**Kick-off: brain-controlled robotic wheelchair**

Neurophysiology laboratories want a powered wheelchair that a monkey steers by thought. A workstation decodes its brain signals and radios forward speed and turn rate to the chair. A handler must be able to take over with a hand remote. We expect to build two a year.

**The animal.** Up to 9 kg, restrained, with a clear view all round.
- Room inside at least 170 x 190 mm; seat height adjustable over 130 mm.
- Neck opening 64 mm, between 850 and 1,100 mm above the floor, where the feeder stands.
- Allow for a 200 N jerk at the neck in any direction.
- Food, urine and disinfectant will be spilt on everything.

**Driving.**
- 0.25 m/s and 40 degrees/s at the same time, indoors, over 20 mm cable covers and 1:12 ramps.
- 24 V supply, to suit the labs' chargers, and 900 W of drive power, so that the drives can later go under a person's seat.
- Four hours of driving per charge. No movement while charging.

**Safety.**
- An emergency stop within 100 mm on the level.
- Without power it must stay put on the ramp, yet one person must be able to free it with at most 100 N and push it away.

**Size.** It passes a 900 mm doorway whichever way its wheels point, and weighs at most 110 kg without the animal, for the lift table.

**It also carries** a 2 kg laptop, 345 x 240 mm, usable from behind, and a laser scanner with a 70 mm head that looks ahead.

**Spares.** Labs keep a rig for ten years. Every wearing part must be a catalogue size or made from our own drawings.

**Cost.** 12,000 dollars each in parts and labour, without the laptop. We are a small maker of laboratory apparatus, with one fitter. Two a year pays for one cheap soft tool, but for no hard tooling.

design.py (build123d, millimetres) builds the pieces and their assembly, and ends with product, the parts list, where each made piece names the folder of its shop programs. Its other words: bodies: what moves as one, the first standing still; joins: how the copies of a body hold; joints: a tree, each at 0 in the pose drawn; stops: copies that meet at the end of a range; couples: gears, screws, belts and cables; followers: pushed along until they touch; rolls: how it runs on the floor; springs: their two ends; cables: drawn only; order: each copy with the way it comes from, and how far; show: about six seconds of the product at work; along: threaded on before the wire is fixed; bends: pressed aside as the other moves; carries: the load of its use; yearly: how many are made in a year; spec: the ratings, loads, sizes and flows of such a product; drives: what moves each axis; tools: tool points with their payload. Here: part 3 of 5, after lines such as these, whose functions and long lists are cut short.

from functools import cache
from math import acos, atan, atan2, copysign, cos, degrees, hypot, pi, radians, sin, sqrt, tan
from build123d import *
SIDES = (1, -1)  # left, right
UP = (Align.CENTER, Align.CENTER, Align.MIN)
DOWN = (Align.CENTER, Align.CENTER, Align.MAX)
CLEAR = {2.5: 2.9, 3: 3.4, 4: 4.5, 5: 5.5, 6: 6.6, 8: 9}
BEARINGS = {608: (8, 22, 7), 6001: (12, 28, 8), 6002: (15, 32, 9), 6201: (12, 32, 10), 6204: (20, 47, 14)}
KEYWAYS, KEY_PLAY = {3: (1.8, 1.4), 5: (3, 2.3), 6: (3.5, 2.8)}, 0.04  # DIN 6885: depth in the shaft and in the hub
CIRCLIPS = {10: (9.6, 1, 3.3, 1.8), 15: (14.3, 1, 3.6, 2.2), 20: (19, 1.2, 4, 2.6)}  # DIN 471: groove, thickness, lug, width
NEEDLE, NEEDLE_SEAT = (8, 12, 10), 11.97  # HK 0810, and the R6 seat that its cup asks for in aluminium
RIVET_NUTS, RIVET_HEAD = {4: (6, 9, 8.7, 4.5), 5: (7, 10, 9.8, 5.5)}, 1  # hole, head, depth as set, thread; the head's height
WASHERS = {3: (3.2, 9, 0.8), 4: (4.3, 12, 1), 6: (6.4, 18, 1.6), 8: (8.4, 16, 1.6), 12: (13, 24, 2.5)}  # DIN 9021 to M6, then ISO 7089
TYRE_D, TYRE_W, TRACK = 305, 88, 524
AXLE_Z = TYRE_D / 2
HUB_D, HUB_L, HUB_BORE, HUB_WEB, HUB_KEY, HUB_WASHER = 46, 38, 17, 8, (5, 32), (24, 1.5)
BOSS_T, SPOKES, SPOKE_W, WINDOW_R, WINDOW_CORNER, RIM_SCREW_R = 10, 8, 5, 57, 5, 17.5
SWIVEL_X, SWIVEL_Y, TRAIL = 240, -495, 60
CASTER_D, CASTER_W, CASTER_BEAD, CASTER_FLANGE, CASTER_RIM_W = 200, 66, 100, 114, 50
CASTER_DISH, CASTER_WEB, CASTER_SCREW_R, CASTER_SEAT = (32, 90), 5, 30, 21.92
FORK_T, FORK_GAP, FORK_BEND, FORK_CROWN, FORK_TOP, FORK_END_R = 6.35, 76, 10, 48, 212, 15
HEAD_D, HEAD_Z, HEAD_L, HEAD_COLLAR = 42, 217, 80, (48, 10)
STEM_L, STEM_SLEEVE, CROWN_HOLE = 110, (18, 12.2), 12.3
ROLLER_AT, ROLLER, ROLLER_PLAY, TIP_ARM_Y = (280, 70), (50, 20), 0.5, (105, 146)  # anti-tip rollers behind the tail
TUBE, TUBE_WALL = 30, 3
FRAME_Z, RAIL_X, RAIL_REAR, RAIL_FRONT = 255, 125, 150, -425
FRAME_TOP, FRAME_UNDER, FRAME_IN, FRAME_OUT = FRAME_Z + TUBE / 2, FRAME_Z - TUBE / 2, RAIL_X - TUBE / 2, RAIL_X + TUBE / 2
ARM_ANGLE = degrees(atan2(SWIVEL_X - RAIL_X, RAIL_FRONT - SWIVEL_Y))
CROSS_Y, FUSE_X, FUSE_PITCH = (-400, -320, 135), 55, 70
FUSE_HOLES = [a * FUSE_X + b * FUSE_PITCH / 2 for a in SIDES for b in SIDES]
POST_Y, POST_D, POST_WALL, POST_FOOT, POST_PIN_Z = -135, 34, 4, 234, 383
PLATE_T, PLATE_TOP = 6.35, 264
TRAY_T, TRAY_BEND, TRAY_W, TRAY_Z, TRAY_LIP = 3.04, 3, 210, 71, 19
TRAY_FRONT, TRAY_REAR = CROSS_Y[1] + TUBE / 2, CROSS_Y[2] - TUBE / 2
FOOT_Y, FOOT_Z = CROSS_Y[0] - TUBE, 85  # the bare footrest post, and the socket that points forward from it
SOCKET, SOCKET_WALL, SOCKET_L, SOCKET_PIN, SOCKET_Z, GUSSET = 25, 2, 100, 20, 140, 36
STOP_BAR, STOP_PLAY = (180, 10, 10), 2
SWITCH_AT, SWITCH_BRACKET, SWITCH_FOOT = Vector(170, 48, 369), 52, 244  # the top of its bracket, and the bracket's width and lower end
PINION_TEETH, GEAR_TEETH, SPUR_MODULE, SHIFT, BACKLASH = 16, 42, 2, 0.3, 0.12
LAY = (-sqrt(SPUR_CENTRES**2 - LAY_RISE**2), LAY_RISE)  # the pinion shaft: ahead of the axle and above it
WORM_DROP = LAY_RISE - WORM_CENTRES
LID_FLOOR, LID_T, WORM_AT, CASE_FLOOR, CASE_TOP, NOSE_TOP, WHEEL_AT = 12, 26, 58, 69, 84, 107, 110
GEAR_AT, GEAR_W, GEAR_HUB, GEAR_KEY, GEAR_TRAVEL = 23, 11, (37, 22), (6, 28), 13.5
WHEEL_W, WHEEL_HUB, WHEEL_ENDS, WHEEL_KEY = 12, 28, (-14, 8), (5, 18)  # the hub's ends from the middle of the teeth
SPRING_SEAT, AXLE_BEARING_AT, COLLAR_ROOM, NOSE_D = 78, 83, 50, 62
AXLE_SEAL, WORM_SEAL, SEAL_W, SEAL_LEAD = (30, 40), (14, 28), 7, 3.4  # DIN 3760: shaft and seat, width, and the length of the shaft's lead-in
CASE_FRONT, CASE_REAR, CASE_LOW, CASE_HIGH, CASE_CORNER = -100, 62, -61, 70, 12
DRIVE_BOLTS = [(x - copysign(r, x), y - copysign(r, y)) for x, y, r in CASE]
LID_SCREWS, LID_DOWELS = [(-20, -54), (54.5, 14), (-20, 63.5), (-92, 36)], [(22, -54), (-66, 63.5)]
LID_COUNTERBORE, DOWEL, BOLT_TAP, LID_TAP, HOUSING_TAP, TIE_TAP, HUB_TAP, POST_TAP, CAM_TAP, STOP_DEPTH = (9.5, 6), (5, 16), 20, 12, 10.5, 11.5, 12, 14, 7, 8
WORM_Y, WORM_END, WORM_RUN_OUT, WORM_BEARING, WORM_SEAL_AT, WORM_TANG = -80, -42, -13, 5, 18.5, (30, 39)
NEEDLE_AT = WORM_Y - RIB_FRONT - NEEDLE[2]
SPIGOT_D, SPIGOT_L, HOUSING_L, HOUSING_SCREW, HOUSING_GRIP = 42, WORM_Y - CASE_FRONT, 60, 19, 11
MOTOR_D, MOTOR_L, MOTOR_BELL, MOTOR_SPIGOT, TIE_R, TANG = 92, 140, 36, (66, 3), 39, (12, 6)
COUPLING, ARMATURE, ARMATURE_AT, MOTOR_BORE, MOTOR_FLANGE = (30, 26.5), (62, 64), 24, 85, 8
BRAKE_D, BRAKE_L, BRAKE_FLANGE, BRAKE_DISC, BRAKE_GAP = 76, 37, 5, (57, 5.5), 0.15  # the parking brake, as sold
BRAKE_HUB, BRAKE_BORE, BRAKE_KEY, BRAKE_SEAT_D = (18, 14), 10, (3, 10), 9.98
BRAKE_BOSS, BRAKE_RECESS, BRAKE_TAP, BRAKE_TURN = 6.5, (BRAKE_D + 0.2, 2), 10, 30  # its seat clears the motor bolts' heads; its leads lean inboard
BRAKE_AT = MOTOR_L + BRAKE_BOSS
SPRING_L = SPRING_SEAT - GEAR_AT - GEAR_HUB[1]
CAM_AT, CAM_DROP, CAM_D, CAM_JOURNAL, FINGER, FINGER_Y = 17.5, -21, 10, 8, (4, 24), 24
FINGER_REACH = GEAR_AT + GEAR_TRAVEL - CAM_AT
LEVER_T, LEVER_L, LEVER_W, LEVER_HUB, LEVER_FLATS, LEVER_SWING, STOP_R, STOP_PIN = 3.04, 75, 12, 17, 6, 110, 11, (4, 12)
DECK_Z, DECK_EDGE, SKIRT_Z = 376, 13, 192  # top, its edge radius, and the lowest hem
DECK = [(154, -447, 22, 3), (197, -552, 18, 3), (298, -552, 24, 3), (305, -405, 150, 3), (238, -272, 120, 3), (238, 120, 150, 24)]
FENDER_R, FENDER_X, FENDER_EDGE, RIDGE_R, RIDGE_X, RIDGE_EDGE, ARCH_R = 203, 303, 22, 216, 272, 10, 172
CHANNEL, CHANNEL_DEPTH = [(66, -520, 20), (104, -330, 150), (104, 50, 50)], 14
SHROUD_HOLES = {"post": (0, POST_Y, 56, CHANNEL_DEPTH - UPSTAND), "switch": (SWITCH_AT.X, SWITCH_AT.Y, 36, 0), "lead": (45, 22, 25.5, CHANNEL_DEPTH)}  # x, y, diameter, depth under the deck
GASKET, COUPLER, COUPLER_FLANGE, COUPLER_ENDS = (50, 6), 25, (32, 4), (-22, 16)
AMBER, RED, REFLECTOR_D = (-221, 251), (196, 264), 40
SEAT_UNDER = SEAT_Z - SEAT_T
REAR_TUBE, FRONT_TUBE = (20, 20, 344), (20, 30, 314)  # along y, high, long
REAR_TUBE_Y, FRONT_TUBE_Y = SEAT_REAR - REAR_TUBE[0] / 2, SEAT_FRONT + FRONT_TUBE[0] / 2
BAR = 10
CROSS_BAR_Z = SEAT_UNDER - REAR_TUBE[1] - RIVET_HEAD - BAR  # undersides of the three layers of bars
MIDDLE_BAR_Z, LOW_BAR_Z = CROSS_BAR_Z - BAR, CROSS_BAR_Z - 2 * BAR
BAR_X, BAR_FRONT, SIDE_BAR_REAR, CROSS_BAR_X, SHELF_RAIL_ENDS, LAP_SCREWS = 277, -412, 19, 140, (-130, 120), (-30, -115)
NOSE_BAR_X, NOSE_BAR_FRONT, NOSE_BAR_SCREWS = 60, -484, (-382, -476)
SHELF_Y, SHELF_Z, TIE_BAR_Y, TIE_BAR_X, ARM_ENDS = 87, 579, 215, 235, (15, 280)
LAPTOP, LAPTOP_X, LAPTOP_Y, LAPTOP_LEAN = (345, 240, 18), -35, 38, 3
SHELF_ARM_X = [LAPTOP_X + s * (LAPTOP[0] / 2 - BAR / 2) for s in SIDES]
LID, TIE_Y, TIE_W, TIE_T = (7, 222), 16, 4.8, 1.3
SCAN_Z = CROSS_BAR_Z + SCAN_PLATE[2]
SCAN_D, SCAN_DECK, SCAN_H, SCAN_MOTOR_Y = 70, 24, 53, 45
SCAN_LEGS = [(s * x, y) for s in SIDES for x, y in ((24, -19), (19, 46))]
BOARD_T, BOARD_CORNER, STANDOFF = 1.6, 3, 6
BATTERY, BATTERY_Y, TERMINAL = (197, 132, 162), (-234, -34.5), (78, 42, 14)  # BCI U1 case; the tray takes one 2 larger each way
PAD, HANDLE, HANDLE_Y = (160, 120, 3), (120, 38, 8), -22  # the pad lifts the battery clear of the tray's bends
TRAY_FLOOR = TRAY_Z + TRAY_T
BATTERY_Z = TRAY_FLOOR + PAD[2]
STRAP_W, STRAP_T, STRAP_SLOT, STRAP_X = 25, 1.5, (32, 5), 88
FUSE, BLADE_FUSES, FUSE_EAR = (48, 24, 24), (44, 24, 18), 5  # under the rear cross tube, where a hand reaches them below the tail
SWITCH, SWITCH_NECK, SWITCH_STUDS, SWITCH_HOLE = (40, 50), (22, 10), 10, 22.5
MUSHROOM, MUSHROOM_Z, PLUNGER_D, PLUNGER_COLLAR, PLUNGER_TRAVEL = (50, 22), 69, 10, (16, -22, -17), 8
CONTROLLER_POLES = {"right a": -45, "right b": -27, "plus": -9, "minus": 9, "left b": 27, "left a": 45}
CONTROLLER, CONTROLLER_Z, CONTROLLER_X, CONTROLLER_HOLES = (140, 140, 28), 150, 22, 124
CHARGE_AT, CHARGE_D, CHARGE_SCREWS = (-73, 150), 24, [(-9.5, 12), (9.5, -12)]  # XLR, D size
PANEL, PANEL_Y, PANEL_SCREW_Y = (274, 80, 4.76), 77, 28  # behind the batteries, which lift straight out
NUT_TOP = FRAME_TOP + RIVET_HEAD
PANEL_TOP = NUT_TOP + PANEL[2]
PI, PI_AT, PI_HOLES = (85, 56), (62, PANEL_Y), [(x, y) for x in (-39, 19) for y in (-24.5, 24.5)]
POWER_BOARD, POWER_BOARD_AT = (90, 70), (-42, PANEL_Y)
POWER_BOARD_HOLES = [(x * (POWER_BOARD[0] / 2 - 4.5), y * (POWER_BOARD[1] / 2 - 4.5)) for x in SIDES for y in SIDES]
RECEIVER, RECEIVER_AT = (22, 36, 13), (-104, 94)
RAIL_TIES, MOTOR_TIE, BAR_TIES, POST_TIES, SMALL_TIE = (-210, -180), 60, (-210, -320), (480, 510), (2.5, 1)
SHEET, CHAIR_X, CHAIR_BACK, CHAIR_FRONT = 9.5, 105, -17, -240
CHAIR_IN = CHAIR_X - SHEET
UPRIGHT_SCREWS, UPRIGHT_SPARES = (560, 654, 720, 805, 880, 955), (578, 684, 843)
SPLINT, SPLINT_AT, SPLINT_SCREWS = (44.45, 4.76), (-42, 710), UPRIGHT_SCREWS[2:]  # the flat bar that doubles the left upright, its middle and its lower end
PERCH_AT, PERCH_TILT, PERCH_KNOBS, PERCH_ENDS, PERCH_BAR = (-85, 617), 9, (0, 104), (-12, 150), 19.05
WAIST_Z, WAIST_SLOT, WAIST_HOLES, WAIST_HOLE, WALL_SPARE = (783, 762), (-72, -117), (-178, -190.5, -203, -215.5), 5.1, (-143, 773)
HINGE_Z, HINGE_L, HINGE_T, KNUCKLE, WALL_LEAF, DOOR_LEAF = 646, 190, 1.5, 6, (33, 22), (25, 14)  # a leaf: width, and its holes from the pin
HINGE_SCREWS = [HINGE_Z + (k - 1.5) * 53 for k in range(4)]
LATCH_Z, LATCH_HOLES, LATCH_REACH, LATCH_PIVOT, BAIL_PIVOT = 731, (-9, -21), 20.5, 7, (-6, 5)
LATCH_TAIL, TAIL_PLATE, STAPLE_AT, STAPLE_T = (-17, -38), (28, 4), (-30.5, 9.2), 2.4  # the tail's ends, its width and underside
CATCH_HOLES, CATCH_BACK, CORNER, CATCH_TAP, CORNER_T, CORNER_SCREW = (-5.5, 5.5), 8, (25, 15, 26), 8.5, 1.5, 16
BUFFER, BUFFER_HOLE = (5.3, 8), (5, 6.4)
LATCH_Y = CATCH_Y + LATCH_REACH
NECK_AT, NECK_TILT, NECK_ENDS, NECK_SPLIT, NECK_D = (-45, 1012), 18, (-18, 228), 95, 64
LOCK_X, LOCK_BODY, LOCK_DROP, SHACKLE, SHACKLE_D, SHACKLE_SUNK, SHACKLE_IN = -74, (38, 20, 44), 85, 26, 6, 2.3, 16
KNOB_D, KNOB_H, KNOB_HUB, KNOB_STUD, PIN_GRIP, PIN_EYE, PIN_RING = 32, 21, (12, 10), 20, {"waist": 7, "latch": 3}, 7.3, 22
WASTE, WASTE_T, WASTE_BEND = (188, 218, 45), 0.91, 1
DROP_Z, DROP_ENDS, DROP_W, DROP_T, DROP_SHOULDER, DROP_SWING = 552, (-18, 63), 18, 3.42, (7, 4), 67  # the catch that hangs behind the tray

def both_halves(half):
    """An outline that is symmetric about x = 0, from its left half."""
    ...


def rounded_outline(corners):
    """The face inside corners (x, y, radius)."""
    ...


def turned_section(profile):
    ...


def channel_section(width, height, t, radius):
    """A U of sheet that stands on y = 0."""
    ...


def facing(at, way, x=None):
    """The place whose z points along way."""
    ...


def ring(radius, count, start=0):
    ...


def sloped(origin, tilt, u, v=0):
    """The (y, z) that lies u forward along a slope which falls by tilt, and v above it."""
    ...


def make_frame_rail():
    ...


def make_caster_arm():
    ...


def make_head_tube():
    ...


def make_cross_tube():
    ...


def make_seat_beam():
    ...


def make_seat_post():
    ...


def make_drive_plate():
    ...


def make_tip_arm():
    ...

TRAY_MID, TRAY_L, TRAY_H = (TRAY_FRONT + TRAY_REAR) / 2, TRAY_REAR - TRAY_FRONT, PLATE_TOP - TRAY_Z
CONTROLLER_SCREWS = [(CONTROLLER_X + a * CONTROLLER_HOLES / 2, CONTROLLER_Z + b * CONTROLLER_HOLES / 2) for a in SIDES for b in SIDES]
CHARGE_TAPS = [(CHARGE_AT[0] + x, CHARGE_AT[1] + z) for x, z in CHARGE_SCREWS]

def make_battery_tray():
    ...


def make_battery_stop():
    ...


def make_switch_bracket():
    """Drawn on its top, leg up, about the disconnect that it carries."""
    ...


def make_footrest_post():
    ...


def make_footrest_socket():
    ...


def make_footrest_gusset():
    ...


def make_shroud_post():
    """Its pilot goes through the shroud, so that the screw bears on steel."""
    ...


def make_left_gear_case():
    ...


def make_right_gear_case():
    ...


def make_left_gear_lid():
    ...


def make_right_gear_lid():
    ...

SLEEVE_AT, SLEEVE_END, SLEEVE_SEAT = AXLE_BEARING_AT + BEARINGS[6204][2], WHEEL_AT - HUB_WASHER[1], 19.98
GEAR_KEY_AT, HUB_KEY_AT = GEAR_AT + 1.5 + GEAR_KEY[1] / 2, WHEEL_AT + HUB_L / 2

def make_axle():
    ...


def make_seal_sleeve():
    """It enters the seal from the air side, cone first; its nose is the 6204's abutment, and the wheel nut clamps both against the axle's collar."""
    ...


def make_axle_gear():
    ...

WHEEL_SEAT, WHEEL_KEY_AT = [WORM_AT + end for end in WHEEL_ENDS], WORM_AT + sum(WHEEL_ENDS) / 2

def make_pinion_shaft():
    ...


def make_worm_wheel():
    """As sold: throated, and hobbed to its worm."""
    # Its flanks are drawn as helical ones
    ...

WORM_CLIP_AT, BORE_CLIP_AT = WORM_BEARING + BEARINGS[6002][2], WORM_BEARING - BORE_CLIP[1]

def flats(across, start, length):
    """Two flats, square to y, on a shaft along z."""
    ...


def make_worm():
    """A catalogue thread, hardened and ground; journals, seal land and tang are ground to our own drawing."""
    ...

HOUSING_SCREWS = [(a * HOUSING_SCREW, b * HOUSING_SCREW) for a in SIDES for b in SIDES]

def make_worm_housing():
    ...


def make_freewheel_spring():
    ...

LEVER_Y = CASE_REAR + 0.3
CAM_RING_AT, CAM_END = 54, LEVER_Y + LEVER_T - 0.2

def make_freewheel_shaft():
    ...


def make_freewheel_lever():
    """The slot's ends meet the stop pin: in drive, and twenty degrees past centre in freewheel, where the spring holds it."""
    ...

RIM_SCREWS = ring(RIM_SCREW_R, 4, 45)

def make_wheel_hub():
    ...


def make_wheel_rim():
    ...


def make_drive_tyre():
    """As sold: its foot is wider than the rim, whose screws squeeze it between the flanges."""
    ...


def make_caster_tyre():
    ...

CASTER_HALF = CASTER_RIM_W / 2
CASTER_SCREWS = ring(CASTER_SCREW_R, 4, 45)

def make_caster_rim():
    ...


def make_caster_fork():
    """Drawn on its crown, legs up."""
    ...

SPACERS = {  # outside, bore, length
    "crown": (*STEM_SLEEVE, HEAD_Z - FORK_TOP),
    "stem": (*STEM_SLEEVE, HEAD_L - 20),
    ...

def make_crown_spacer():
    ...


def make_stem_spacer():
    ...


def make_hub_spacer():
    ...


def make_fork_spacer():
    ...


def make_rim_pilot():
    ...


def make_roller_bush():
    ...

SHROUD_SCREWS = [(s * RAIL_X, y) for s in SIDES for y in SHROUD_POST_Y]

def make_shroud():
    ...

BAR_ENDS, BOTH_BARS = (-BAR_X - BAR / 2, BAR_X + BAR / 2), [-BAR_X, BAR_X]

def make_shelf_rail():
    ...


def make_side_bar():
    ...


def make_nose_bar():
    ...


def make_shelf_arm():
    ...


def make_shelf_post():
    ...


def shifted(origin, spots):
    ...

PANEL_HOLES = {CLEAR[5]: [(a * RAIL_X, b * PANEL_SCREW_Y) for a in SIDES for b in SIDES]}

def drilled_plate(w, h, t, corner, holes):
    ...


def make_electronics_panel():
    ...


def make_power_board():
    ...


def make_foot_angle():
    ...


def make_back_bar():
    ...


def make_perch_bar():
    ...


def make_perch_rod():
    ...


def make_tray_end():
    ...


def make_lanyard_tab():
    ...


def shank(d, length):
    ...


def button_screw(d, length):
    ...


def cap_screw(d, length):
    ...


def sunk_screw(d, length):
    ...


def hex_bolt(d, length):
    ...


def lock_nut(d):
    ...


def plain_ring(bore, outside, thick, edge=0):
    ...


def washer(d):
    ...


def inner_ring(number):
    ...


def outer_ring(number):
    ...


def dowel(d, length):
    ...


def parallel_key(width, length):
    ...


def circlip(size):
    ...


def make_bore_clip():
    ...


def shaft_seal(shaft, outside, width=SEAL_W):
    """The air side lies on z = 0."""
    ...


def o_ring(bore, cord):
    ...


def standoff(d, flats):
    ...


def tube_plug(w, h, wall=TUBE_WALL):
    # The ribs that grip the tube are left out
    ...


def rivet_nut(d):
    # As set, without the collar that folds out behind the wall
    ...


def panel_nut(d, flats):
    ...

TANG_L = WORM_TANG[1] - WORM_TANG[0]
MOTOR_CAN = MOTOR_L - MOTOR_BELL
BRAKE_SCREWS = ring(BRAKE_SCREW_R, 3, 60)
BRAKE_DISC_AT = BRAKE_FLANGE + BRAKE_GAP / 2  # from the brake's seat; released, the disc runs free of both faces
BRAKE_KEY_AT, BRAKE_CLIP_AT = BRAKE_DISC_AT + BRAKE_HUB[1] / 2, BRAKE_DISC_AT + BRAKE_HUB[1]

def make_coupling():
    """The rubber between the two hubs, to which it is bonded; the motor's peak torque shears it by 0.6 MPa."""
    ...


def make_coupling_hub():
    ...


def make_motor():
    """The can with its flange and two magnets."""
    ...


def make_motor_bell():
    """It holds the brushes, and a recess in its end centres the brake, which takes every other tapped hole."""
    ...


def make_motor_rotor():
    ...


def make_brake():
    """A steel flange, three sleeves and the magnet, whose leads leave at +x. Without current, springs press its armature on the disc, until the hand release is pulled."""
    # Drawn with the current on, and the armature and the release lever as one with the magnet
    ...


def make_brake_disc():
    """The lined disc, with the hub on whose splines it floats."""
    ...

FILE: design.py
@cache
def make_battery():
    """The terminals stand at its +y side, and its handle lies folded on the other."""
    with BuildPart() as battery:
        with BuildSketch():
            RectangleRounded(*BATTERY[:2], 5)
        extrude(amount=BATTERY[2])
        with BuildSketch(Plane.XY.offset(BATTERY[2])), Locations((0, HANDLE_Y)):
            RectangleRounded(*HANDLE[:2], 5, align=(Align.CENTER, Align.MAX))
            Rectangle(HANDLE[0] - 20, HANDLE[1] - 12, align=(Align.CENTER, Align.MAX), mode=Mode.SUBTRACT)
        extrude(amount=HANDLE[2])
        with Locations(*[(s * TERMINAL[0], TERMINAL[1], BATTERY[2]) for s in SIDES]):
            Box(20, 20, TERMINAL[2] - 4, align=UP)
            Cylinder(5, TERMINAL[2], align=UP)
    return battery.part


def band(corners, thick, width):
    """A closed strap along y round the corners (x, z, radius) of its left half."""
    with BuildSketch() as loop:
        add(rounded_outline(both_halves(corners)))
        offset(amount=thick)
        add(rounded_outline(both_halves(corners)), mode=Mode.SUBTRACT)
    extrude(Plane.XZ * loop.sketch, width / 2, both=True)


@cache
def make_battery_strap():
    """It runs under the tray, up through two slots, and round the battery."""
    slot, under = STRAP_X - STRAP_SLOT[1] / 2, BATTERY_Z - TRAY_Z
    with BuildPart() as strap:
        band([(slot, 0), (slot, under), (BATTERY[0] / 2, under), (BATTERY[0] / 2, under + BATTERY[2])], STRAP_T, STRAP_W)
        with Locations((0, 0, under + BATTERY[2])):
            Box(42, STRAP_W + 7, 11, align=UP)  # cam buckle
    return strap.part


@cache
def make_battery_pad():
    return drilled_plate(*PAD, 3, {})


def cable_tie(corners, head, width, thick):
    """Drawn tight round the corners of its left half, with its head at this height on the right."""
    with BuildPart() as tie:
        band(corners, thick, width)
        with Locations((-max(c[0] for c in corners), 0, head)):
            Box(width + 0.8, 1.7 * width, 1.7 * width, align=(Align.MAX, Align.CENTER, Align.CENTER))
    return tie.part


@cache
def make_rail_tie():
    return cable_tie([(TUBE / 2, -TUBE / 2, TUBE_WALL), (TUBE / 2, TUBE / 2, TUBE_WALL), (4, TUBE / 2 + 7.4, 3)], 0, TIE_W, TIE_T)


@cache
def make_motor_tie():
    r = MOTOR_D / 2
    with BuildPart() as tie:
        with BuildSketch(Plane.XZ) as loop:
            Circle(r)
            with Locations(*[(s * 3, r + 2.5) for s in SIDES]):
                Circle(2.8)
            make_hull()
            inside = loop.sketch_local
            offset(amount=TIE_T)
            add(inside, mode=Mode.SUBTRACT)
        extrude(amount=TIE_W / 2, both=True)
        with Locations((0, 0, r + 5.3)):
            Box(8, 7.9, 5.6, align=UP)
    return tie.part


def fuse_holder(body):
    with BuildPart() as holder:
        with BuildSketch():
            SlotCenterToCenter(FUSE_PITCH, body[1])
            with GridLocations(FUSE_PITCH, 0, 2, 1):
                Circle(CLEAR[5] / 2, mode=Mode.SUBTRACT)
        extrude(amount=FUSE_EAR)
        Box(*body, align=UP)
        fillet(holder.faces().sort_by(Axis.Z)[-1].edges(), 3)
    return holder.part


def make_disconnect():
    """Its neck goes up through the bracket, whose top is z = 0, and guides the plunger."""
    bottom, top = -TRAY_T - SWITCH[1], MUSHROOM_Z - PLUNGER_TRAVEL - 1
    collar, low, high = PLUNGER_COLLAR
    outside = [(0, bottom), (SWITCH[0], bottom, 1), (SWITCH[0], -TRAY_T), (SWITCH_NECK[0], -TRAY_T), (*SWITCH_NECK, 1), (18, SWITCH_NECK[1]), (18, top, 1)]
    inside = [(PLUNGER_D + 0.1, top), (PLUNGER_D + 0.1, high), (collar + 0.1, high), (collar + 0.1, low - PLUNGER_TRAVEL), (0, low - PLUNGER_TRAVEL)]
    with BuildPart() as switch:
        revolve(turned_section(outside + inside), Axis.Z)
        with Locations(*[(s * SWITCH_STUDS, 0, bottom) for s in SIDES]):
            Cylinder(4, 12, align=DOWN)
    return switch.part


def make_disconnect_plunger():
    collar, low, high = PLUNGER_COLLAR
    with BuildPart() as plunger:
        revolve(turned_section([(0, low), (collar, low), (collar, high), (PLUNGER_D, high), (PLUNGER_D, MUSHROOM_Z), (8, MUSHROOM_Z), (8, MUSHROOM_Z + 12, 0.8), (0, MUSHROOM_Z + 12)]), Axis.Z)
    return plunger.part


def make_disconnect_knob():
    """Struck to stop, pulled to reset; it unscrews to let the shroud lift off."""
    d, high = MUSHROOM
    with BuildPart() as knob:
        revolve(Plane.XZ * rounded_outline([(4, 0), (10, 0), (10, high - 13, 3), (d / 2, high - 13, 2), (d / 2, high - 3, 5), (d / 4, high, 40), (0, high), (0, 15), (4, 15)]), Axis.Z)
    return knob.part


def make_controller():
    """Its plate lies on z = 0, with the power terminals along its +y edge."""
    w, h, t = CONTROLLER
    with BuildPart() as controller:
        with BuildSketch():
            RectangleRounded(w, h, 4)
        extrude(amount=6)
        Box(w - 30, h, t - 6, align=UP)
        with Locations((0, -10, t - 6)), GridLocations(10, 0, 11, 1):
            Box(2.5, h - 20, 6, align=UP)
        with Locations(*[(x, h / 2, 13) for x in CONTROLLER_POLES.values()]):
            Box(12, 10, 12)
        with Locations((w / 2 - 15, 20, 14)):
            Box(12, 40, 10)  # signal socket
        with GridLocations(CONTROLLER_HOLES, CONTROLLER_HOLES, 2, 2):
            Hole(4 / 2)
    return controller.part


def make_charge_socket():
    with BuildPart() as socket:
        with BuildSketch():
            RectangleRounded(26, 31, 3.5)
            with Locations(*[(-x, z) for x, z in CHARGE_SCREWS]):
                Circle(3.2 / 2, mode=Mode.SUBTRACT)
        extrude(amount=2)
        Cylinder(23.6 / 2, 22, align=DOWN)
        with BuildSketch(Plane.XY.offset(2)):
            Circle(19.2 / 2)
            Circle(15.8 / 2, mode=Mode.SUBTRACT)
            with PolarLocations(4, 3, 90):
                Circle(1.2)
        extrude(amount=-15, mode=Mode.SUBTRACT)
    return socket.part

def make_computer():
    with BuildPart() as pi_board:
        add(drilled_plate(*PI, BOARD_T, 3, {2.75: PI_HOLES}))
        for x, y, size in ((34, -17.7, (21, 16, 13.5)), (36, 1, (17, 13, 15.5)), (36, 19, (17, 13, 15.5)), (-10, 24.5, (51, 5, 8.5)), (-13, 3, (14, 14, 1.2)), (-10.5, -23.5, (15, 11, 6)), (-32, -26, (7.5, 5.5, 2.7))):
            with Locations((x, y, BOARD_T)):
                Box(*size, align=UP)
        with Locations((50, 19, BOARD_T + 8.5)):
            Box(12, 14, 7, align=UP)  # radio dongle
    return pi_board.part


def make_receiver():
    with BuildPart() as receiver:
        Box(*RECEIVER, align=UP)
        fillet(receiver.edges().filter_by(Axis.Z), 2)
        with Locations(facing((0, -RECEIVER[1] / 2, 9), (0, -1, 0))):
            Cylinder(0.8, 31, align=UP)  # aerial
    return receiver.part


@cache
def reflector(curve=None):
    """Its adhesive pad lies flat, or follows a barrel about x."""
    with BuildPart() as lens:
        revolve(turned_section([(0, -2), (REFLECTOR_D, -2), (REFLECTOR_D, 5, 1.5), (REFLECTOR_D - 6, 5), (0, 6.5)]), Axis.Z)
        if curve:
            with Locations(facing((0, 0, -curve), (1, 0, 0))):
                Cylinder(curve, 2 * REFLECTOR_D, mode=Mode.SUBTRACT)
        else:
            split(bisect_by=Plane.XY)
    return lens.part


# ================================================================ bought units on the seat frame
def make_scanner():
    with BuildPart() as scanner:
        with BuildSketch(Plane.XY.offset(SCAN_DECK)):
            RectangleRounded(48, SCAN_MOTOR_Y + 17, 14, align=(Align.CENTER, Align.MIN))
            Circle(SCAN_D / 2)
        extrude(amount=-7)
        with Locations((0, SCAN_MOTOR_Y, 3)):
            Cylinder(12.5, SCAN_DECK - 3, align=UP)  # motor
            Cylinder(8, SCAN_DECK + 3, align=UP)  # its pulley
        with Locations((0, 0, 8)):
            Cylinder(20, SCAN_DECK, align=UP)  # bearing
        with Locations(*SCAN_LEGS):
            Cylinder(3, SCAN_DECK, align=UP)
            Hole(3 / 2, 8)
    return scanner.part


def make_scanner_head():
    top = SCAN_H - SCAN_DECK
    with BuildPart() as head:
        revolve(turned_section([(0, 8.1), (40.1, 8.1), (40.1, 0.5), (SCAN_D, 0.5), (SCAN_D, 2), (SCAN_D - 2, 3), (SCAN_D, 4), (SCAN_D, 8), (SCAN_D - 3, top, 3), (0, top)]), Axis.Z)
        with Locations(*[facing((x, -SCAN_D / 2, 17), (0, -1, 0)) for x in (-13, 13)]):
            Hole(5.5, 9)  # laser and camera
    return head.part


def make_laptop():
    """It stands open; the hinge lies along x over y = 0."""
    w, depth, high = LAPTOP
    with BuildPart() as laptop:
        with BuildSketch():
            RectangleRounded(w, depth, 8, align=(Align.CENTER, Align.MIN))
        extrude(amount=high)
        with BuildSketch(Plane.XY.offset(high)):
            with Locations((0, 85)):
                RectangleRounded(w - 36, 108, 3)
            with Locations((20, 190)):
                RectangleRounded(104, 70, 3)
        extrude(amount=-1, mode=Mode.SUBTRACT)
        lid = Plane(Location((0, LID[0] + 1, high - 4), (90 + LAPTOP_LEAN, 0, 0)))
        with BuildSketch(lid):
            RectangleRounded(w, LID[1] + 4, 8, align=(Align.CENTER, Align.MIN))
        extrude(amount=LID[0])
        with BuildSketch(lid):
            with Locations((0, LID[1] / 2 + 8)):
                Rectangle(w - 30, LID[1] - 36)
        extrude(amount=1, mode=Mode.SUBTRACT)
    return laptop.part


def make_laptop_tie():
    return cable_tie([(LAPTOP[0] / 2, -BAR), (LAPTOP[0] / 2, LAPTOP[2])], LAPTOP[2] - 4, TIE_W, TIE_T)


@cache
def make_bar_tie():
    return cable_tie([(BAR / 2, -BAR / 2), (BAR / 2, BAR / 2), (2.5, BAR / 2 + 4.8, 2)], 0, *SMALL_TIE)


# ================================================================ bought fittings of the chair
def hinge_leaf(width, holes):
    """The plate runs along +y with its back at -x, notched for the other leaf's knuckles."""
    roll = HINGE_L / 10
    with BuildPart() as leaf:
        with Locations(((HINGE_T - KNUCKLE) / 2, width / 2, 0)):
            Box(HINGE_T, width, HINGE_L)
        Cylinder(KNUCKLE / 2, HINGE_L)
        with Locations(*[(0, 0, (2 * k - 4.5) * roll) for k in range(5)]):
            Box(KNUCKLE + 0.6, KNUCKLE + 0.6, roll + 0.2, mode=Mode.SUBTRACT)
        with Locations(*[facing((0, holes, z - HINGE_Z), (1, 0, 0)) for z in HINGE_SCREWS]):
            Hole(CLEAR[4] / 2)
    return leaf.part


def make_hinge_wall_leaf():
    with BuildPart() as leaf:
        add(hinge_leaf(*WALL_LEAF))
        Cylinder(KNUCKLE / 2 - HINGE_T, HINGE_L)
    return leaf.part


def make_hinge_door_leaf():
    with BuildPart() as leaf:
        add(hinge_leaf(*DOOR_LEAF))
        Hole(KNUCKLE / 2 - HINGE_T + 0.03)
    return leaf.part


def make_latch_base():
    with BuildPart() as base:
        with Locations((-15.4, 0, 0)):
            Box(39.2, 10.7, 1, align=UP)
        fillet(base.edges().filter_by(Axis.Z).group_by(Axis.X)[0], 3)
        with BuildSketch(Plane.YZ.offset(STAPLE_AT[0])):  # the staple
            Rectangle(10.7, STAPLE_AT[1], align=(Align.CENTER, Align.MIN))
            with Locations((0, STAPLE_AT[1])):
                Circle(10.7 / 2)
                Circle(WAIST_HOLE / 2, mode=Mode.SUBTRACT)
        extrude(amount=STAPLE_T / 2, both=True)
        with BuildSketch(Plane.XZ):
            with Locations((0, LATCH_PIVOT)):
                Circle(4.2)
            Rectangle(8.4, LATCH_PIVOT, align=(Align.CENTER, Align.MIN))
        extrude(amount=10.7 / 2, both=True)
        with Locations((0, 0, 1)):
            Box(12, 8.7, 20, align=UP, mode=Mode.SUBTRACT)
        with Locations(*[(x, 0) for x in LATCH_HOLES]):
            Hole(CLEAR[3] / 2, 1)
        with Locations(facing((0, 0, LATCH_PIVOT), (0, 1, 0))):
            Cylinder(3 / 2, 14.4)
        with Locations(*[facing((0, s * 6.9, LATCH_PIVOT), (0, 1, 0)) for s in SIDES]):
            Cylinder(2.4, 0.6)
    return base.part


def make_latch_lever():
    """Its tail drops over the staple, where a pin locks it."""
    top = LATCH_PIVOT + 5.5
    with BuildPart() as lever:
        with BuildSketch(Plane.XZ):
            for spot, radius in (((0, LATCH_PIVOT), 5.5), (BAIL_PIVOT, 2.25), ((LATCH_TAIL[0] + 4, top - 1), 1)):
                with Locations(spot):
                    Circle(radius)
            make_hull()
        extrude(amount=6.5, both=True)
        with Locations((0, 0, top - 1)):
            Box(100, 11, 20, align=DOWN, mode=Mode.SUBTRACT)
        with Locations((10, 0, top)):
            Box(20, 11, 4, mode=Mode.SUBTRACT)
        (knee, end), (width, under) = LATCH_TAIL, TAIL_PLATE
        extrude(Plane.XZ * rounded_outline([(knee + 5, top), (knee + 3.3, top), (knee + 0.3, under + 1), (knee, under + 1), (knee, under), (knee + 1, under), (knee + 4, top - 1), (knee + 5, top - 1)]), 6.5, both=True)
        with BuildSketch(Plane.XY.offset(under)):
            with Locations((knee, 0)):
                RectangleRounded(knee - end, width, 3, align=(Align.MAX, Align.CENTER))
            with Locations((STAPLE_AT[0], 0)):
                RectangleRounded(6, 13, 1, mode=Mode.SUBTRACT)
        extrude(amount=1)
        for (x, z), d in (((0, LATCH_PIVOT), 3.1), (BAIL_PIVOT, 2.6)):
            with Locations(facing((x, 0, z), (0, 1, 0))):
                Hole(d / 2)
    return lever.part


def make_latch_bail():
    with BuildPart() as bail:
        extrude(Location((LATCH_REACH + 1.5, 0, BAIL_PIVOT[1]), (0, 0, 90)) * channel_section(20, LATCH_REACH + 2.75 - BAIL_PIVOT[0], 1.5, 2.5), 1.75, both=True)
        with Locations(*[facing((BAIL_PIVOT[0], s * 5.5, BAIL_PIVOT[1]), (0, s, 0)) for s in SIDES]):
            Cylinder(1.25, 3.75, align=UP)
    return bail.part


def make_catch_plate():
    with BuildPart() as plate:
        with Locations((6.3, 0, 0)):
            Box(12.2, 20, 1, align=UP)
        fillet(plate.edges().filter_by(Axis.Z), 1.5)
        extrude(Plane.XZ * rounded_outline([(2, 0), (2, 1), (0, 1), (0, 9.4, 2.45), (2.5, 9.4), (2.5, 10.4), (-1, 10.4, 3.45), (-1, 0, 1)]), 5, both=True)
        with Locations(*[(CATCH_BACK, y) for y in CATCH_HOLES]):
            Hole(CLEAR[3] / 2)
    return plate.part


def make_door_buffer():
    """The shut door squeezes it by 1.1, which keeps the latch over its centre."""
    with BuildPart() as buffer:
        revolve(turned_section([(0, 0), (BUFFER[0], 0, 0.5), (*BUFFER, 0.5), (0, BUFFER[1])]), Axis.Z)
    return buffer.part


@cache
def make_thumb_screw():
    with BuildPart() as screw:
        revolve(turned_section([(0, 0), (8, 0), (8, 6), (16, 6, 0.4), (16, 9.5, 0.4), (0, 9.5)]), Axis.Z)
        with PolarLocations(8.1, 24):
            Box(0.8, 0.8, 20, rotation=(0, 0, 45), mode=Mode.SUBTRACT)
        shank(4, 16)
    return screw.part


@cache
def make_star_knob():
    with BuildPart() as knob:
        with BuildSketch(Plane.XY.offset(KNOB_HUB[1])) as star:
            Circle(KNOB_D / 2)
            with PolarLocations(0.56 * KNOB_D, 7):
                Circle(0.15 * KNOB_D, mode=Mode.SUBTRACT)
            fillet(star.vertices(), 0.06 * KNOB_D)
        extrude(amount=KNOB_H - KNOB_HUB[1])
        with Locations((0, 0, KNOB_H - 0.9 * KNOB_D)):
            Sphere(0.9 * KNOB_D, mode=Mode.INTERSECT)
        Cylinder(KNOB_HUB[0] / 2, KNOB_HUB[1], align=UP)
        shank(6, KNOB_STUD)
    return knob.part


@cache
def detent_pin(grip):
    # Its sprung ball, which catches behind the hole, is drawn pressed in
    with BuildPart() as pin:
        revolve(turned_section([(0, -grip - 6), (5, -grip - 6, 0.75), (5, 0), (8, 0, 0.3), (8, 2, 0.3), (5, 2), (5, 10, 0.8), (0, 10)]), Axis.Z)
        flats(3, 2, 8)
        with Locations(facing((0, 0, PIN_EYE), (0, 1, 0))):
            Hole(2.4 / 2)
        with Locations((1.54, 0, -grip - 1)):
            Sphere(1)
    return pin.part


@cache
def make_pin_ring():
    return o_ring(PIN_RING - 3, 1.5)


def make_padlock_shackle():
    """One leg goes through each neck plate, so that they cannot part; the bow springs from z = 0."""
    low = -LOCK_DROP - SHACKLE_IN
    with BuildPart() as shackle:
        with BuildLine(Plane.XZ) as path:
            Line((SHACKLE / 2, low), (SHACKLE / 2, 0))
            CenterArc((0, 0), SHACKLE / 2, 0, 180)
            Line((-SHACKLE / 2, 0), (-SHACKLE / 2, low))
        with BuildSketch(Plane.XY.offset(low)), Locations((SHACKLE / 2, 0)):
            Circle(SHACKLE_D / 2)
        sweep(path=path.line)
    return shackle.part


def make_padlock():
    with BuildPart() as lock:
        with Locations((0, 0, -LOCK_DROP)):
            Box(*LOCK_BODY, align=DOWN)
        fillet(lock.edges(), 2)
        with Locations(*[(s * SHACKLE / 2, 0, -LOCK_DROP) for s in SIDES]):
            Hole(SHACKLE_D / 2 + 0.05, SHACKLE_IN)
    return lock.part


# ================================================================ places
FLIP = Rot(180, 0, 0)
X, Y, Z = Vector(1, 0, 0), Vector(0, 1, 0), Vector(0, 0, 1)
ARM_WAY = {s: Vector(s * sin(radians(ARM_ANGLE)), -cos(radians(ARM_ANGLE))) for s in SIDES}
MESH = {s: degrees(atan2(-LAY[1], -s * LAY[0])) for s in SIDES}
AXLE_TURN = {s: MESH[s] * (1 + PINION_TEETH / GEAR_TEETH) + 180 + 180 / GEAR_TEETH for s in SIDES}  # a gap faces the pinion's tooth
TUBE_ENDS = [*[((s * RAIL_X, RAIL_REAR, FRAME_Z), Y) for s in SIDES], ((0, FOOT_Y, FRAME_TOP), Z), ((0, FOOT_Y, FOOT_Z), -Z)]
CHANNEL_Z = DECK_Z - CHANNEL_DEPTH
AMBER_X = DECK[-1][0] + (DECK_Z - AMBER[1]) * tan(radians(DECK[-2][3]))
AMBER_WAY = {s: Vector(s, 0, tan(radians(DECK[-2][3]))).normalized() for s in SIDES}
RED_WAY = Vector(0, sqrt(RIDGE_R**2 - (RED[1] - AXLE_Z) ** 2), RED[1] - AXLE_Z) / RIDGE_R
BLADES_AT, FUSE_AT = (Vector(s * FUSE_X, CROSS_Y[2], FRAME_UNDER - RIVET_HEAD) for s in SIDES)
FUSE_SCREWS, PANEL_SCREWS = [(x, CROSS_Y[2]) for x in FUSE_HOLES], shifted((0, PANEL_Y), PANEL_HOLES[CLEAR[5]])
FRAME_NUTS = [*[Pos(x, y, FRAME_UNDER) * FLIP for x, y in FUSE_SCREWS], *[Pos(x, y, FRAME_TOP) for x, y in PANEL_SCREWS]]
SEAT_NUTS = [(s * x, y, z) for x, y, z in ((CROSS_BAR_X, REAR_TUBE_Y, CROSS_BAR_Z), (NOSE_BAR_X, FRONT_TUBE_Y, MIDDLE_BAR_Z)) for s in SIDES]  # under the bars that they hold
SEAT_TUBE_ENDS = [[facing((s * length / 2, y, SEAT_UNDER - h / 2), s * X, Y) for s in SIDES] for y, (_, h, length) in ((REAR_TUBE_Y, REAR_TUBE), (FRONT_TUBE_Y, FRONT_TUBE))]
BATTERY_STOPS = [BATTERY_Y[k] + way * (BATTERY[1] / 2 + STOP_PLAY + STOP_BAR[1] / 2) for k, way in ((0, 1), (1, -1), (1, 1))]
LEAD_HOLE = Vector(*SHROUD_HOLES["lead"][:2], CHANNEL_Z)
COUPLING_AT = WORM_TANG[0] + 0.25
WASTE_Y = CHAIR_FRONT + 2 + WASTE[1] / 2
BOARD_Z, SCAN_BOARD_Z = PANEL_TOP + STANDOFF, SCAN_Z + STANDOFF
LAPTOP_AT = Vector(LAPTOP_X, LAPTOP_Y, SHELF_Z + BAR)
BAR_TIE_PLACES = [*[facing((-BAR_X, y, LOW_BAR_Z + BAR / 2), X, Z) for y in BAR_TIES], *[facing((-BAR_X, SHELF_Y, z), way, way.cross(Z)) for z, way in zip(POST_TIES, (X, -Y))]]
PIN_AT = (WAIST_HOLES[0], WAIST_Z[0])
PLAIN_SCREWS = {s: [z for z in UPRIGHT_SCREWS if s < 0 or z not in SPLINT_SCREWS] for s in SIDES}
LATCH = facing((-CHAIR_X, LATCH_Y, LATCH_Z), -X, -Y)
NECK_WAY = Vector(0, *sloped((0, 0), NECK_TILT, 1))
NECK_UP = NECK_WAY.cross(X)
PADLOCK = facing((LOCK_X, *sloped(NECK_AT, NECK_TILT, NECK_SPLIT, SHEET / 2 - SHACKLE_SUNK)), NECK_UP, NECK_WAY)
LATCH_PIN = LATCH * facing((STAPLE_AT[0] - STAPLE_T / 2, 0, STAPLE_AT[1]), -X, Z)
DROP_AT = Vector(0, CHAIR_BACK, DROP_Z)


def on_axle(s, station, at=(0, 0)):
    """A place in a gearbox, facing outward; at is (y, z) from the axle."""
    return facing((s * (FRAME_IN + station), at[0], AXLE_Z + at[1]), s * X, s * Y)


def with_wheel(s, station, at=(0, 0)):
    return on_axle(s, station) * Rot(0, 0, AXLE_TURN[s]) * Pos(*at)


def on_worm(s, station, at=(0, 0)):
    return facing((s * (FRAME_IN + WORM_AT), WORM_Y - station, AXLE_Z + WORM_DROP), -Y, Z) * Pos(*at)


def on_brake(s, station=0, at=(0, 0)):
    return on_worm(s, HOUSING_L + BRAKE_AT + station) * Rot(0, 0, s * BRAKE_TURN) * Pos(*at)


def with_brake_disc(s, station):
    return on_worm(s, HOUSING_L + BRAKE_AT + station)


def on_cam(s, y, inboard=0):
    return facing((s * (FRAME_IN + CAM_AT - inboard), y, AXLE_Z + CAM_DROP), Y, Z)


def on_swivel(s, z):
    return Pos(s * SWIVEL_X, SWIVEL_Y, z)


def on_caster(s, way, out, at=(0, 0)):
    """A place on a caster's axle, out from its middle toward way."""
    return facing((s * SWIVEL_X + way * out, SWIVEL_Y + TRAIL + at[0], CASTER_D / 2 + at[1]), way * X, Y)


def on_roller(s, out):
    """A place on an anti-tip roller's axle, out from the frame's side."""
    return facing((s * (FRAME_OUT + out), *ROLLER_AT), s * X, Y)


def on_side(s, at, out=0):
    """A place (y, z) on the outside of a chair wall."""
    return facing((s * (CHAIR_X + out), *at), s * X, -Z)


def on_perch(s):
    """The place of a perch bar against the inside of its wall."""
    return facing((CHAIR_IN if s > 0 else SHEET - CHAIR_IN, *PERCH_AT), -X, (0, *sloped((0, 0), PERCH_TILT, 1)))


def lengthwise(x, z):
    return Location((x, 0, z), (0, 0, 90))


def key_place(d, key, station):
    return facing((d / 2 - KEYWAYS[key[0]][0], 0, station), X, Z)


# Bearings of a gearbox: station of each one's inner face, on the axle by number.
AXLE_BEARINGS = {6002: LID_FLOOR - BEARINGS[6002][2], 6204: AXLE_BEARING_AT}
PINION_BEARINGS = (LID_FLOOR - BEARINGS[6001][2], CASE_FLOOR)
SWIVEL_BEARINGS = (HEAD_Z, HEAD_Z + HEAD_L - BEARINGS[6201][2])
BAR_SCREWS = [  # the point under the head, and the way the head points
    *[((x, REAR_TUBE_Y, CROSS_BAR_Z + BAR), Z) for x in BOTH_BARS],
    *[((s * NOSE_BAR_X, BAR_FRONT, LOW_BAR_Z), -Z) for s in SIDES],
    *[((x, y, LOW_BAR_Z), -Z) for x in BOTH_BARS for y in LAP_SCREWS],
    *[((x, SHELF_Y, MIDDLE_BAR_Z), -Z) for x in BOTH_BARS],
    *[((x, BAR_FRONT - BAR / 2, LOW_BAR_Z + BAR / 2), -Y) for x in BOTH_BARS],
    *[((x, SHELF_Y, SHELF_Z), Z) for x in BOTH_BARS],
    *[((x, y, SHELF_Z - BAR), -Z) for y in (SHELF_Y, TIE_BAR_Y) for x in SHELF_ARM_X],
]

if __name__ == "__main__":
    rail, arm, head_tube, cross_tube, drive_plate, shroud_post = make_frame_rail(), make_caster_arm(), make_head_tube(), make_cross_tube(), make_drive_plate(), make_shroud_post()
    axle, axle_gear, pinion_shaft, worm_wheel, worm, worm_housing = make_axle(), make_axle_gear(), make_pinion_shaft(), make_worm_wheel(), make_worm(), make_worm_housing()
    spring, cam_shaft, lever = make_freewheel_spring(), make_freewheel_shaft(), make_freewheel_lever()
    hub, rim, drive_tyre = make_wheel_hub(), make_wheel_rim(), make_drive_tyre()
    fork, stem, caster_rim, caster_tyre = make_caster_fork(), hex_bolt(12, STEM_L), make_caster_rim(), make_caster_tyre()
    crown_spacer, stem_spacer, hub_spacer, fork_spacer, caster_bolt = make_crown_spacer(), make_stem_spacer(), make_hub_spacer(), make_fork_spacer(), hex_bolt(8, 100)
    shelf_rail, side_bar, nose_bar, shelf_arm, shelf_post = make_shelf_rail(), make_side_bar(), make_nose_bar(), make_shelf_arm(), make_shelf_post()
    foot_angle, back_bar, perch_bar, perch_rod, tab = make_foot_angle(), make_back_bar(), make_perch_bar(), make_perch_rod(), make_lanyard_tab()
    cam_seal, battery_stop = o_ring(5.5, 1.5), make_battery_stop()
    seal_sleeve, rim_pilot, tip_arm, roller_bush, tray_end = make_seal_sleeve(), make_rim_pilot(), make_tip_arm(), make_roller_bush(), make_tray_end()
    assembly = Compound(children=[
        *[facing((s * RAIL_X, RAIL_REAR, FRAME_Z), -Y, -s * X) * rail for s in SIDES],  # Frame rail
        *[facing((s * RAIL_X, RAIL_FRONT, FRAME_Z), ARM_WAY[s], ARM_WAY[s].rotate(Axis.Z, -s * 90)) * arm for s in SIDES],  # Caster arm
        *[on_swivel(s, HEAD_Z) * head_tube for s in SIDES],  # Head tube
        *[facing((0, y, FRAME_Z), X, -Y) * cross_tube for y in CROSS_Y],  # Cross tube
        facing((0, POST_Y, FRAME_Z), X, Y) * make_seat_beam(),  # Seat beam-1
        Pos(0, POST_Y, POST_FOOT) * make_seat_post(),  # Seat post-1
        *[facing((s * FRAME_IN, (CASE_FRONT + CASE_REAR) * (s > 0), AXLE_Z), -s * X, -s * Y) * drive_plate for s in SIDES],  # Drive plate
        *[facing((x, 0, 0), X, Y) * tip_arm for x in (FRAME_OUT, -FRAME_OUT - PLATE_T)],  # Tip arm
        Pos(0, TRAY_MID, TRAY_Z) * make_battery_tray(),  # Battery tray-1
        Pos(0, FOOT_Y, FOOT_Z) * make_footrest_post(),  # Footrest post-1
        facing((0, FOOT_Y - TUBE / 2, SOCKET_Z), -Y, X) * make_footrest_socket(),  # Footrest socket-1
        facing((PLATE_T / 2, FOOT_Y - TUBE / 2, SOCKET_Z + SOCKET / 2), -X, -Y) * make_footrest_gusset(),  # Footrest gusset-1
        *[Pos(x, y, FRAME_TOP) * shroud_post for x, y in SHROUD_SCREWS],  # Shroud post
        *[facing(at, way, X) * tube_plug(TUBE, TUBE) for at, way in TUBE_ENDS],  # Tube plug
        facing((0, FOOT_Y - TUBE / 2 - SOCKET_L, SOCKET_Z), -Y, X) * tube_plug(SOCKET, SOCKET, SOCKET_WALL),  # Socket plug-1
        *[Pos(0, y, TRAY_FLOOR) * battery_stop for y in BATTERY_STOPS],  # Battery stop
        Pos(SWITCH_AT) * FLIP * make_switch_bracket(),  # Switch bracket-1
        *[place * rivet_nut(5) for place in FRAME_NUTS],  # Frame rivet nut
        *[on_roller(s, 0) * FLIP * roller_bush for s in SIDES],  # Roller bush
        *[on_roller(s, -ROLLER_PLAY) * FLIP * plain_ring(SPACERS["roller"][0] + 0.2, *ROLLER, 3) for s in SIDES],  # Tip roller
        *[on_roller(s, -SPACERS["roller"][2]) * FLIP * washer(8) for s in SIDES],  # Roller washer
        *[on_roller(s, -SPACERS["roller"][2] - WASHERS[8][2]) * FLIP * button_screw(8, 40) for s in SIDES],  # Roller bolt
        *[on_roller(s, PLATE_T) * lock_nut(8) for s in SIDES],  # Roller nut

        on_axle(1, 0) * make_left_gear_case(),  # Left gear case-1
        on_axle(-1, 0) * make_right_gear_case(),  # Right gear case-1
        on_axle(1, 0) * make_left_gear_lid(),  # Left gear lid-1
        on_axle(-1, 0) * make_right_gear_lid(),  # Right gear lid-1
        *[on_axle(s, LID_T - DOWEL[1] / 2, at) * dowel(*DOWEL) for s in SIDES for at in LID_DOWELS],  # Lid dowel
        *[on_axle(s, LID_COUNTERBORE[1], at) * FLIP * cap_screw(5, 30) for s in SIDES for at in LID_SCREWS],  # Lid screw
        *[on_axle(s, -PLATE_T, at) * FLIP * sunk_screw(8, 50) for s in SIDES for at in DRIVE_BOLTS],  # Drive bolt
        *[with_wheel(s, 0) * axle for s in SIDES],  # Axle
        *[with_wheel(s, GEAR_AT) * axle_gear for s in SIDES],  # Axle gear
        *[with_wheel(s, 0) * key_place(20, GEAR_KEY, GEAR_KEY_AT) * parallel_key(*GEAR_KEY) for s in SIDES],  # Gear key
        *[with_wheel(s, GEAR_AT - CIRCLIPS[20][1]) * circlip(20) for s in SIDES],  # Gear circlip
        *[with_wheel(s, SPRING_SEAT - SPRING_L) * spring for s in SIDES],  # Freewheel spring
        *[on_axle(s, AXLE_BEARINGS[6204]) * inner_ring(6204) for s in SIDES],  # Axle bearing inner
        *[on_axle(s, AXLE_BEARINGS[6204]) * outer_ring(6204) for s in SIDES],  # Axle bearing outer
        *[on_axle(s, AXLE_BEARINGS[6002]) * inner_ring(6002) for s in SIDES],  # Tail bearing inner
        *[on_axle(s, AXLE_BEARINGS[6002]) * outer_ring(6002) for s in SIDES],  # Tail bearing outer
        *[on_axle(s, NOSE_TOP) * FLIP * shaft_seal(*AXLE_SEAL) for s in SIDES],  # Axle seal
        *[on_axle(s, SLEEVE_AT) * seal_sleeve for s in SIDES],  # Seal sleeve
        *[on_axle(s, 0, LAY) * pinion_shaft for s in SIDES],  # Pinion shaft
        *[on_axle(s, WORM_AT, LAY) * worm_wheel for s in SIDES],  # Worm wheel
        *[on_axle(s, 0, LAY) * key_place(15, WHEEL_KEY, WHEEL_KEY_AT) * parallel_key(*WHEEL_KEY) for s in SIDES],  # Worm wheel key
        *[on_axle(s, WHEEL_SEAT[1], LAY) * circlip(15) for s in SIDES],  # Worm wheel circlip
        *[on_axle(s, station, LAY) * inner_ring(6001) for s in SIDES for station in PINION_BEARINGS],  # Pinion bearing inner
        *[on_axle(s, station, LAY) * outer_ring(6001) for s in SIDES for station in PINION_BEARINGS],  # Pinion bearing outer
        *[on_worm(s, 0) * worm for s in SIDES],  # Worm
        *[on_worm(s, 0) * worm_housing for s in SIDES],  # Worm housing
        *[on_worm(s, WORM_BEARING) * inner_ring(6002) for s in SIDES],  # Worm bearing inner
        *[on_worm(s, WORM_BEARING) * outer_ring(6002) for s in SIDES],  # Worm bearing outer
        *[on_worm(s, NEEDLE_AT) * plain_ring(NEEDLE[0] + 0.02, *NEEDLE[1:], 0.4) for s in SIDES],  # Worm needle bearing
        *[on_worm(s, WORM_SEAL_AT + SEAL_W) * FLIP * shaft_seal(*WORM_SEAL) for s in SIDES],  # Worm seal
        *[on_worm(s, WORM_CLIP_AT) * circlip(15) for s in SIDES],  # Worm circlip
        *[on_worm(s, BORE_CLIP_AT) * make_bore_clip() for s in SIDES],  # Housing circlip
        *[on_worm(s, SPIGOT_L + HOUSING_GRIP, at) * cap_screw(5, 20) for s in SIDES for at in HOUSING_SCREWS],  # Housing screw

        *[on_worm(s, COUPLING_AT + TANG_L) * make_coupling() for s in SIDES],  # Coupling
        *[on_worm(s, COUPLING_AT + at) * Rot(*turn) * make_coupling_hub() for s in SIDES for at, turn in ((0, (0, 0, 0)), (COUPLING[1], (180, 0, 90)))],  # Coupling hub
        *[on_worm(s, HOUSING_L) * make_motor() for s in SIDES],  # Motor
        *[on_worm(s, HOUSING_L + MOTOR_CAN) * make_motor_bell() for s in SIDES],  # Motor bell
        *[on_worm(s, HOUSING_L) * make_motor_rotor() for s in SIDES],  # Motor rotor
        *[on_worm(s, HOUSING_L + MOTOR_L, at) * cap_screw(6, 150) for s in SIDES for at in ring(TIE_R, 2)],  # Motor bolt
        *[with_brake_disc(s, 0) * key_place(BRAKE_BORE, BRAKE_KEY, BRAKE_KEY_AT) * parallel_key(*BRAKE_KEY) for s in SIDES],  # Brake key
        *[on_brake(s) * make_brake() for s in SIDES],  # Brake
        *[with_brake_disc(s, BRAKE_DISC_AT) * make_brake_disc() for s in SIDES],  # Brake disc
        *[with_brake_disc(s, BRAKE_CLIP_AT) * circlip(BRAKE_BORE) for s in SIDES],  # Brake circlip
        *[on_brake(s, BRAKE_L, at) * cap_screw(4, 45) for s in SIDES for at in BRAKE_SCREWS],  # Brake screw
        *[on_cam(s, 0) * cam_shaft for s in SIDES],  # Freewheel shaft
        *[on_cam(s, FINGER_Y) * Pos(FINGER_REACH - FINGER[1], 0) * Rot(0, 90, 0) * dowel(*FINGER) for s in SIDES],  # Freewheel finger
        *[on_cam(s, CAM_RING_AT) * cam_seal for s in SIDES],  # Freewheel seal
        *[on_cam(s, LEVER_Y + LEVER_T) * FLIP * lever if s > 0 else on_cam(s, LEVER_Y) * lever for s in SIDES],  # Freewheel lever
        *[on_cam(s, CASE_REAR - STOP_DEPTH, STOP_R) * dowel(*STOP_PIN) for s in SIDES],  # Lever stop
        *[on_cam(s, LEVER_Y + LEVER_T) * washer(3) for s in SIDES],  # Lever washer
        *[on_cam(s, LEVER_Y + LEVER_T + WASHERS[3][2]) * button_screw(3, 6) for s in SIDES],  # Lever screw

        *[with_wheel(s, SLEEVE_END) * plain_ring(HUB_BORE + 0.1, *HUB_WASHER) for s in SIDES],  # Hub washer
        *[with_wheel(s, 0) * key_place(HUB_BORE, HUB_KEY, HUB_KEY_AT) * parallel_key(*HUB_KEY) for s in SIDES],  # Hub key
        *[with_wheel(s, WHEEL_AT) * hub for s in SIDES],  # Wheel hub
        *[with_wheel(s, WHEEL_AT) * rim for s in SIDES],  # Wheel rim
        *[with_wheel(s, TRACK / 2 - FRAME_IN) * drive_tyre for s in SIDES],  # Drive tyre
        *[with_wheel(s, WHEEL_AT + HUB_L + BOSS_T, at) * button_screw(5, 20) for s in SIDES for at in RIM_SCREWS],  # Rim screw
        *[with_wheel(s, WHEEL_AT + HUB_L + BOSS_T) * washer(12) for s in SIDES],  # Wheel washer
        *[with_wheel(s, WHEEL_AT + HUB_L + BOSS_T + WASHERS[12][2]) * lock_nut(12) for s in SIDES],  # Wheel nut

        *[on_swivel(s, FORK_TOP) * Rot(0, 180, 0) * fork for s in SIDES],  # Caster fork
        *[on_swivel(s, FORK_TOP - FORK_T) * FLIP * stem for s in SIDES],  # Stem bolt
        *[on_swivel(s, FORK_TOP) * crown_spacer for s in SIDES],  # Crown spacer
        *[on_swivel(s, z) * inner_ring(6201) for s in SIDES for z in SWIVEL_BEARINGS],  # Swivel bearing inner
        *[on_swivel(s, z) * outer_ring(6201) for s in SIDES for z in SWIVEL_BEARINGS],  # Swivel bearing outer
        *[on_swivel(s, HEAD_Z + BEARINGS[6201][2]) * stem_spacer for s in SIDES],  # Stem spacer
        *[on_swivel(s, HEAD_Z + HEAD_L) * lock_nut(12) for s in SIDES],  # Stem nut
        *[on_caster(s, s, 0) * caster_tyre for s in SIDES],  # Caster tyre
        *[on_caster(s, way, 0) * caster_rim for s in SIDES for way in SIDES],  # Caster rim
        *[on_caster(s, s, -SPACERS["rim"][2] / 2) * rim_pilot for s in SIDES],  # Rim pilot
        *[on_caster(s, s, CASTER_WEB, at) * button_screw(5, 20) for s in SIDES for at in CASTER_SCREWS],  # Caster rim screw
        *[on_caster(s, -s, CASTER_WEB, at) * lock_nut(5) for s in SIDES for at in CASTER_SCREWS],  # Caster rim nut
        *[on_caster(s, way, CASTER_HALF - BEARINGS[608][2]) * inner_ring(608) for s in SIDES for way in SIDES],  # Caster bearing inner
        *[on_caster(s, way, CASTER_HALF - BEARINGS[608][2]) * outer_ring(608) for s in SIDES for way in SIDES],  # Caster bearing outer
        *[on_caster(s, s, BEARINGS[608][2] - CASTER_HALF) * hub_spacer for s in SIDES],  # Hub spacer
        *[on_caster(s, way, CASTER_HALF) * fork_spacer for s in SIDES for way in SIDES],  # Fork spacer
        *[on_caster(s, s, FORK_GAP / 2 + FORK_T) * caster_bolt for s in SIDES],  # Caster bolt
        *[on_caster(s, -s, FORK_GAP / 2 + FORK_T) * lock_nut(8) for s in SIDES],  # Caster nut

        *[Location((0, y, BATTERY_Z), (0, 0, 180 * k)) * make_battery() for k, y in enumerate(BATTERY_Y)],  # Battery
        *[Pos(0, y, TRAY_Z) * make_battery_strap() for y in BATTERY_Y],  # Battery strap
        *[Pos(0, y, TRAY_FLOOR) * make_battery_pad() for y in BATTERY_Y],  # Battery pad
        Pos(FUSE_AT) * FLIP * fuse_holder(FUSE),  # Fuse holder-1
        Pos(BLADES_AT) * FLIP * fuse_holder(BLADE_FUSES),  # Fuse block-1
        *[Pos(x, y, FUSE_AT.Z - FUSE_EAR) * FLIP * button_screw(5, 16) for x, y in FUSE_SCREWS],  # Fuse screw
        Pos(SWITCH_AT) * make_disconnect(),  # Disconnect-1
        Pos(SWITCH_AT) * make_disconnect_plunger(),  # Disconnect plunger-1
        Pos(SWITCH_AT + MUSHROOM_Z * Z) * make_disconnect_knob(),  # Disconnect knob-1
        Pos(SWITCH_AT) * panel_nut(SWITCH_NECK[0], 27),  # Disconnect nut-1
        Pos(SWITCH_AT) * plain_ring(SHROUD_HOLES["switch"][2], *GASKET),  # Switch gasket-1
        *[Pos(-RAIL_X, y, FRAME_Z) * make_rail_tie() for y in RAIL_TIES],  # Rail tie
        *[Pos(on_worm(s, HOUSING_L + MOTOR_TIE).position) * make_motor_tie() for s in SIDES],  # Motor tie
        facing((CONTROLLER_X, TRAY_REAR - TRAY_T, CONTROLLER_Z), -Y, X) * make_controller(),  # Controller-1
        *[facing((x, TRAY_REAR, z), Y) * button_screw(4, 8) for x, z in CONTROLLER_SCREWS],  # Controller screw
        facing((CHARGE_AT[0], TRAY_REAR, CHARGE_AT[1]), Y, -X) * make_charge_socket(),  # Charge socket-1
        *[facing((x, TRAY_REAR + 2, z), Y) * button_screw(3, 6) for x, z in CHARGE_TAPS],  # Charge screw
        Pos(0, PANEL_Y, NUT_TOP) * make_electronics_panel(),  # Electronics panel-1
        *[Pos(x, y, PANEL_TOP) * button_screw(5, 16) for x, y in PANEL_SCREWS],  # Panel screw
        *[Pos(x, y, PANEL_TOP) * standoff(2.5, 5) for x, y in shifted(PI_AT, PI_HOLES)],  # Computer standoff
        Pos(*PI_AT, BOARD_Z) * make_computer(),  # Computer-1
        *[Pos(x, y, BOARD_Z + BOARD_T) * button_screw(2.5, 5) for x, y in shifted(PI_AT, PI_HOLES)],  # Computer screw
        *[Pos(x, y, PANEL_TOP) * standoff(3, 5.5) for x, y in shifted(POWER_BOARD_AT, POWER_BOARD_HOLES)],  # Power board standoff
        Pos(*POWER_BOARD_AT, BOARD_Z) * make_power_board(),  # Power board-1
        *[Pos(x, y, BOARD_Z + BOARD_T) * button_screw(3, 5) for x, y in shifted(POWER_BOARD_AT, POWER_BOARD_HOLES)],  # Power board screw
        Pos(*RECEIVER_AT, PANEL_TOP) * make_receiver(),  # Receiver-1

        Pos(0, 0, 0) * make_shroud(),  # Shroud-1
        *[Pos(x, y, DECK_Z) * washer(6) for x, y in SHROUD_SCREWS],  # Shroud washer
        *[Pos(x, y, DECK_Z + WASHERS[6][2]) * button_screw(6, 12) for x, y in SHROUD_SCREWS],  # Shroud screw
        *[facing((s * AMBER_X, *AMBER), AMBER_WAY[s]) * reflector() for s in SIDES],  # Amber reflector
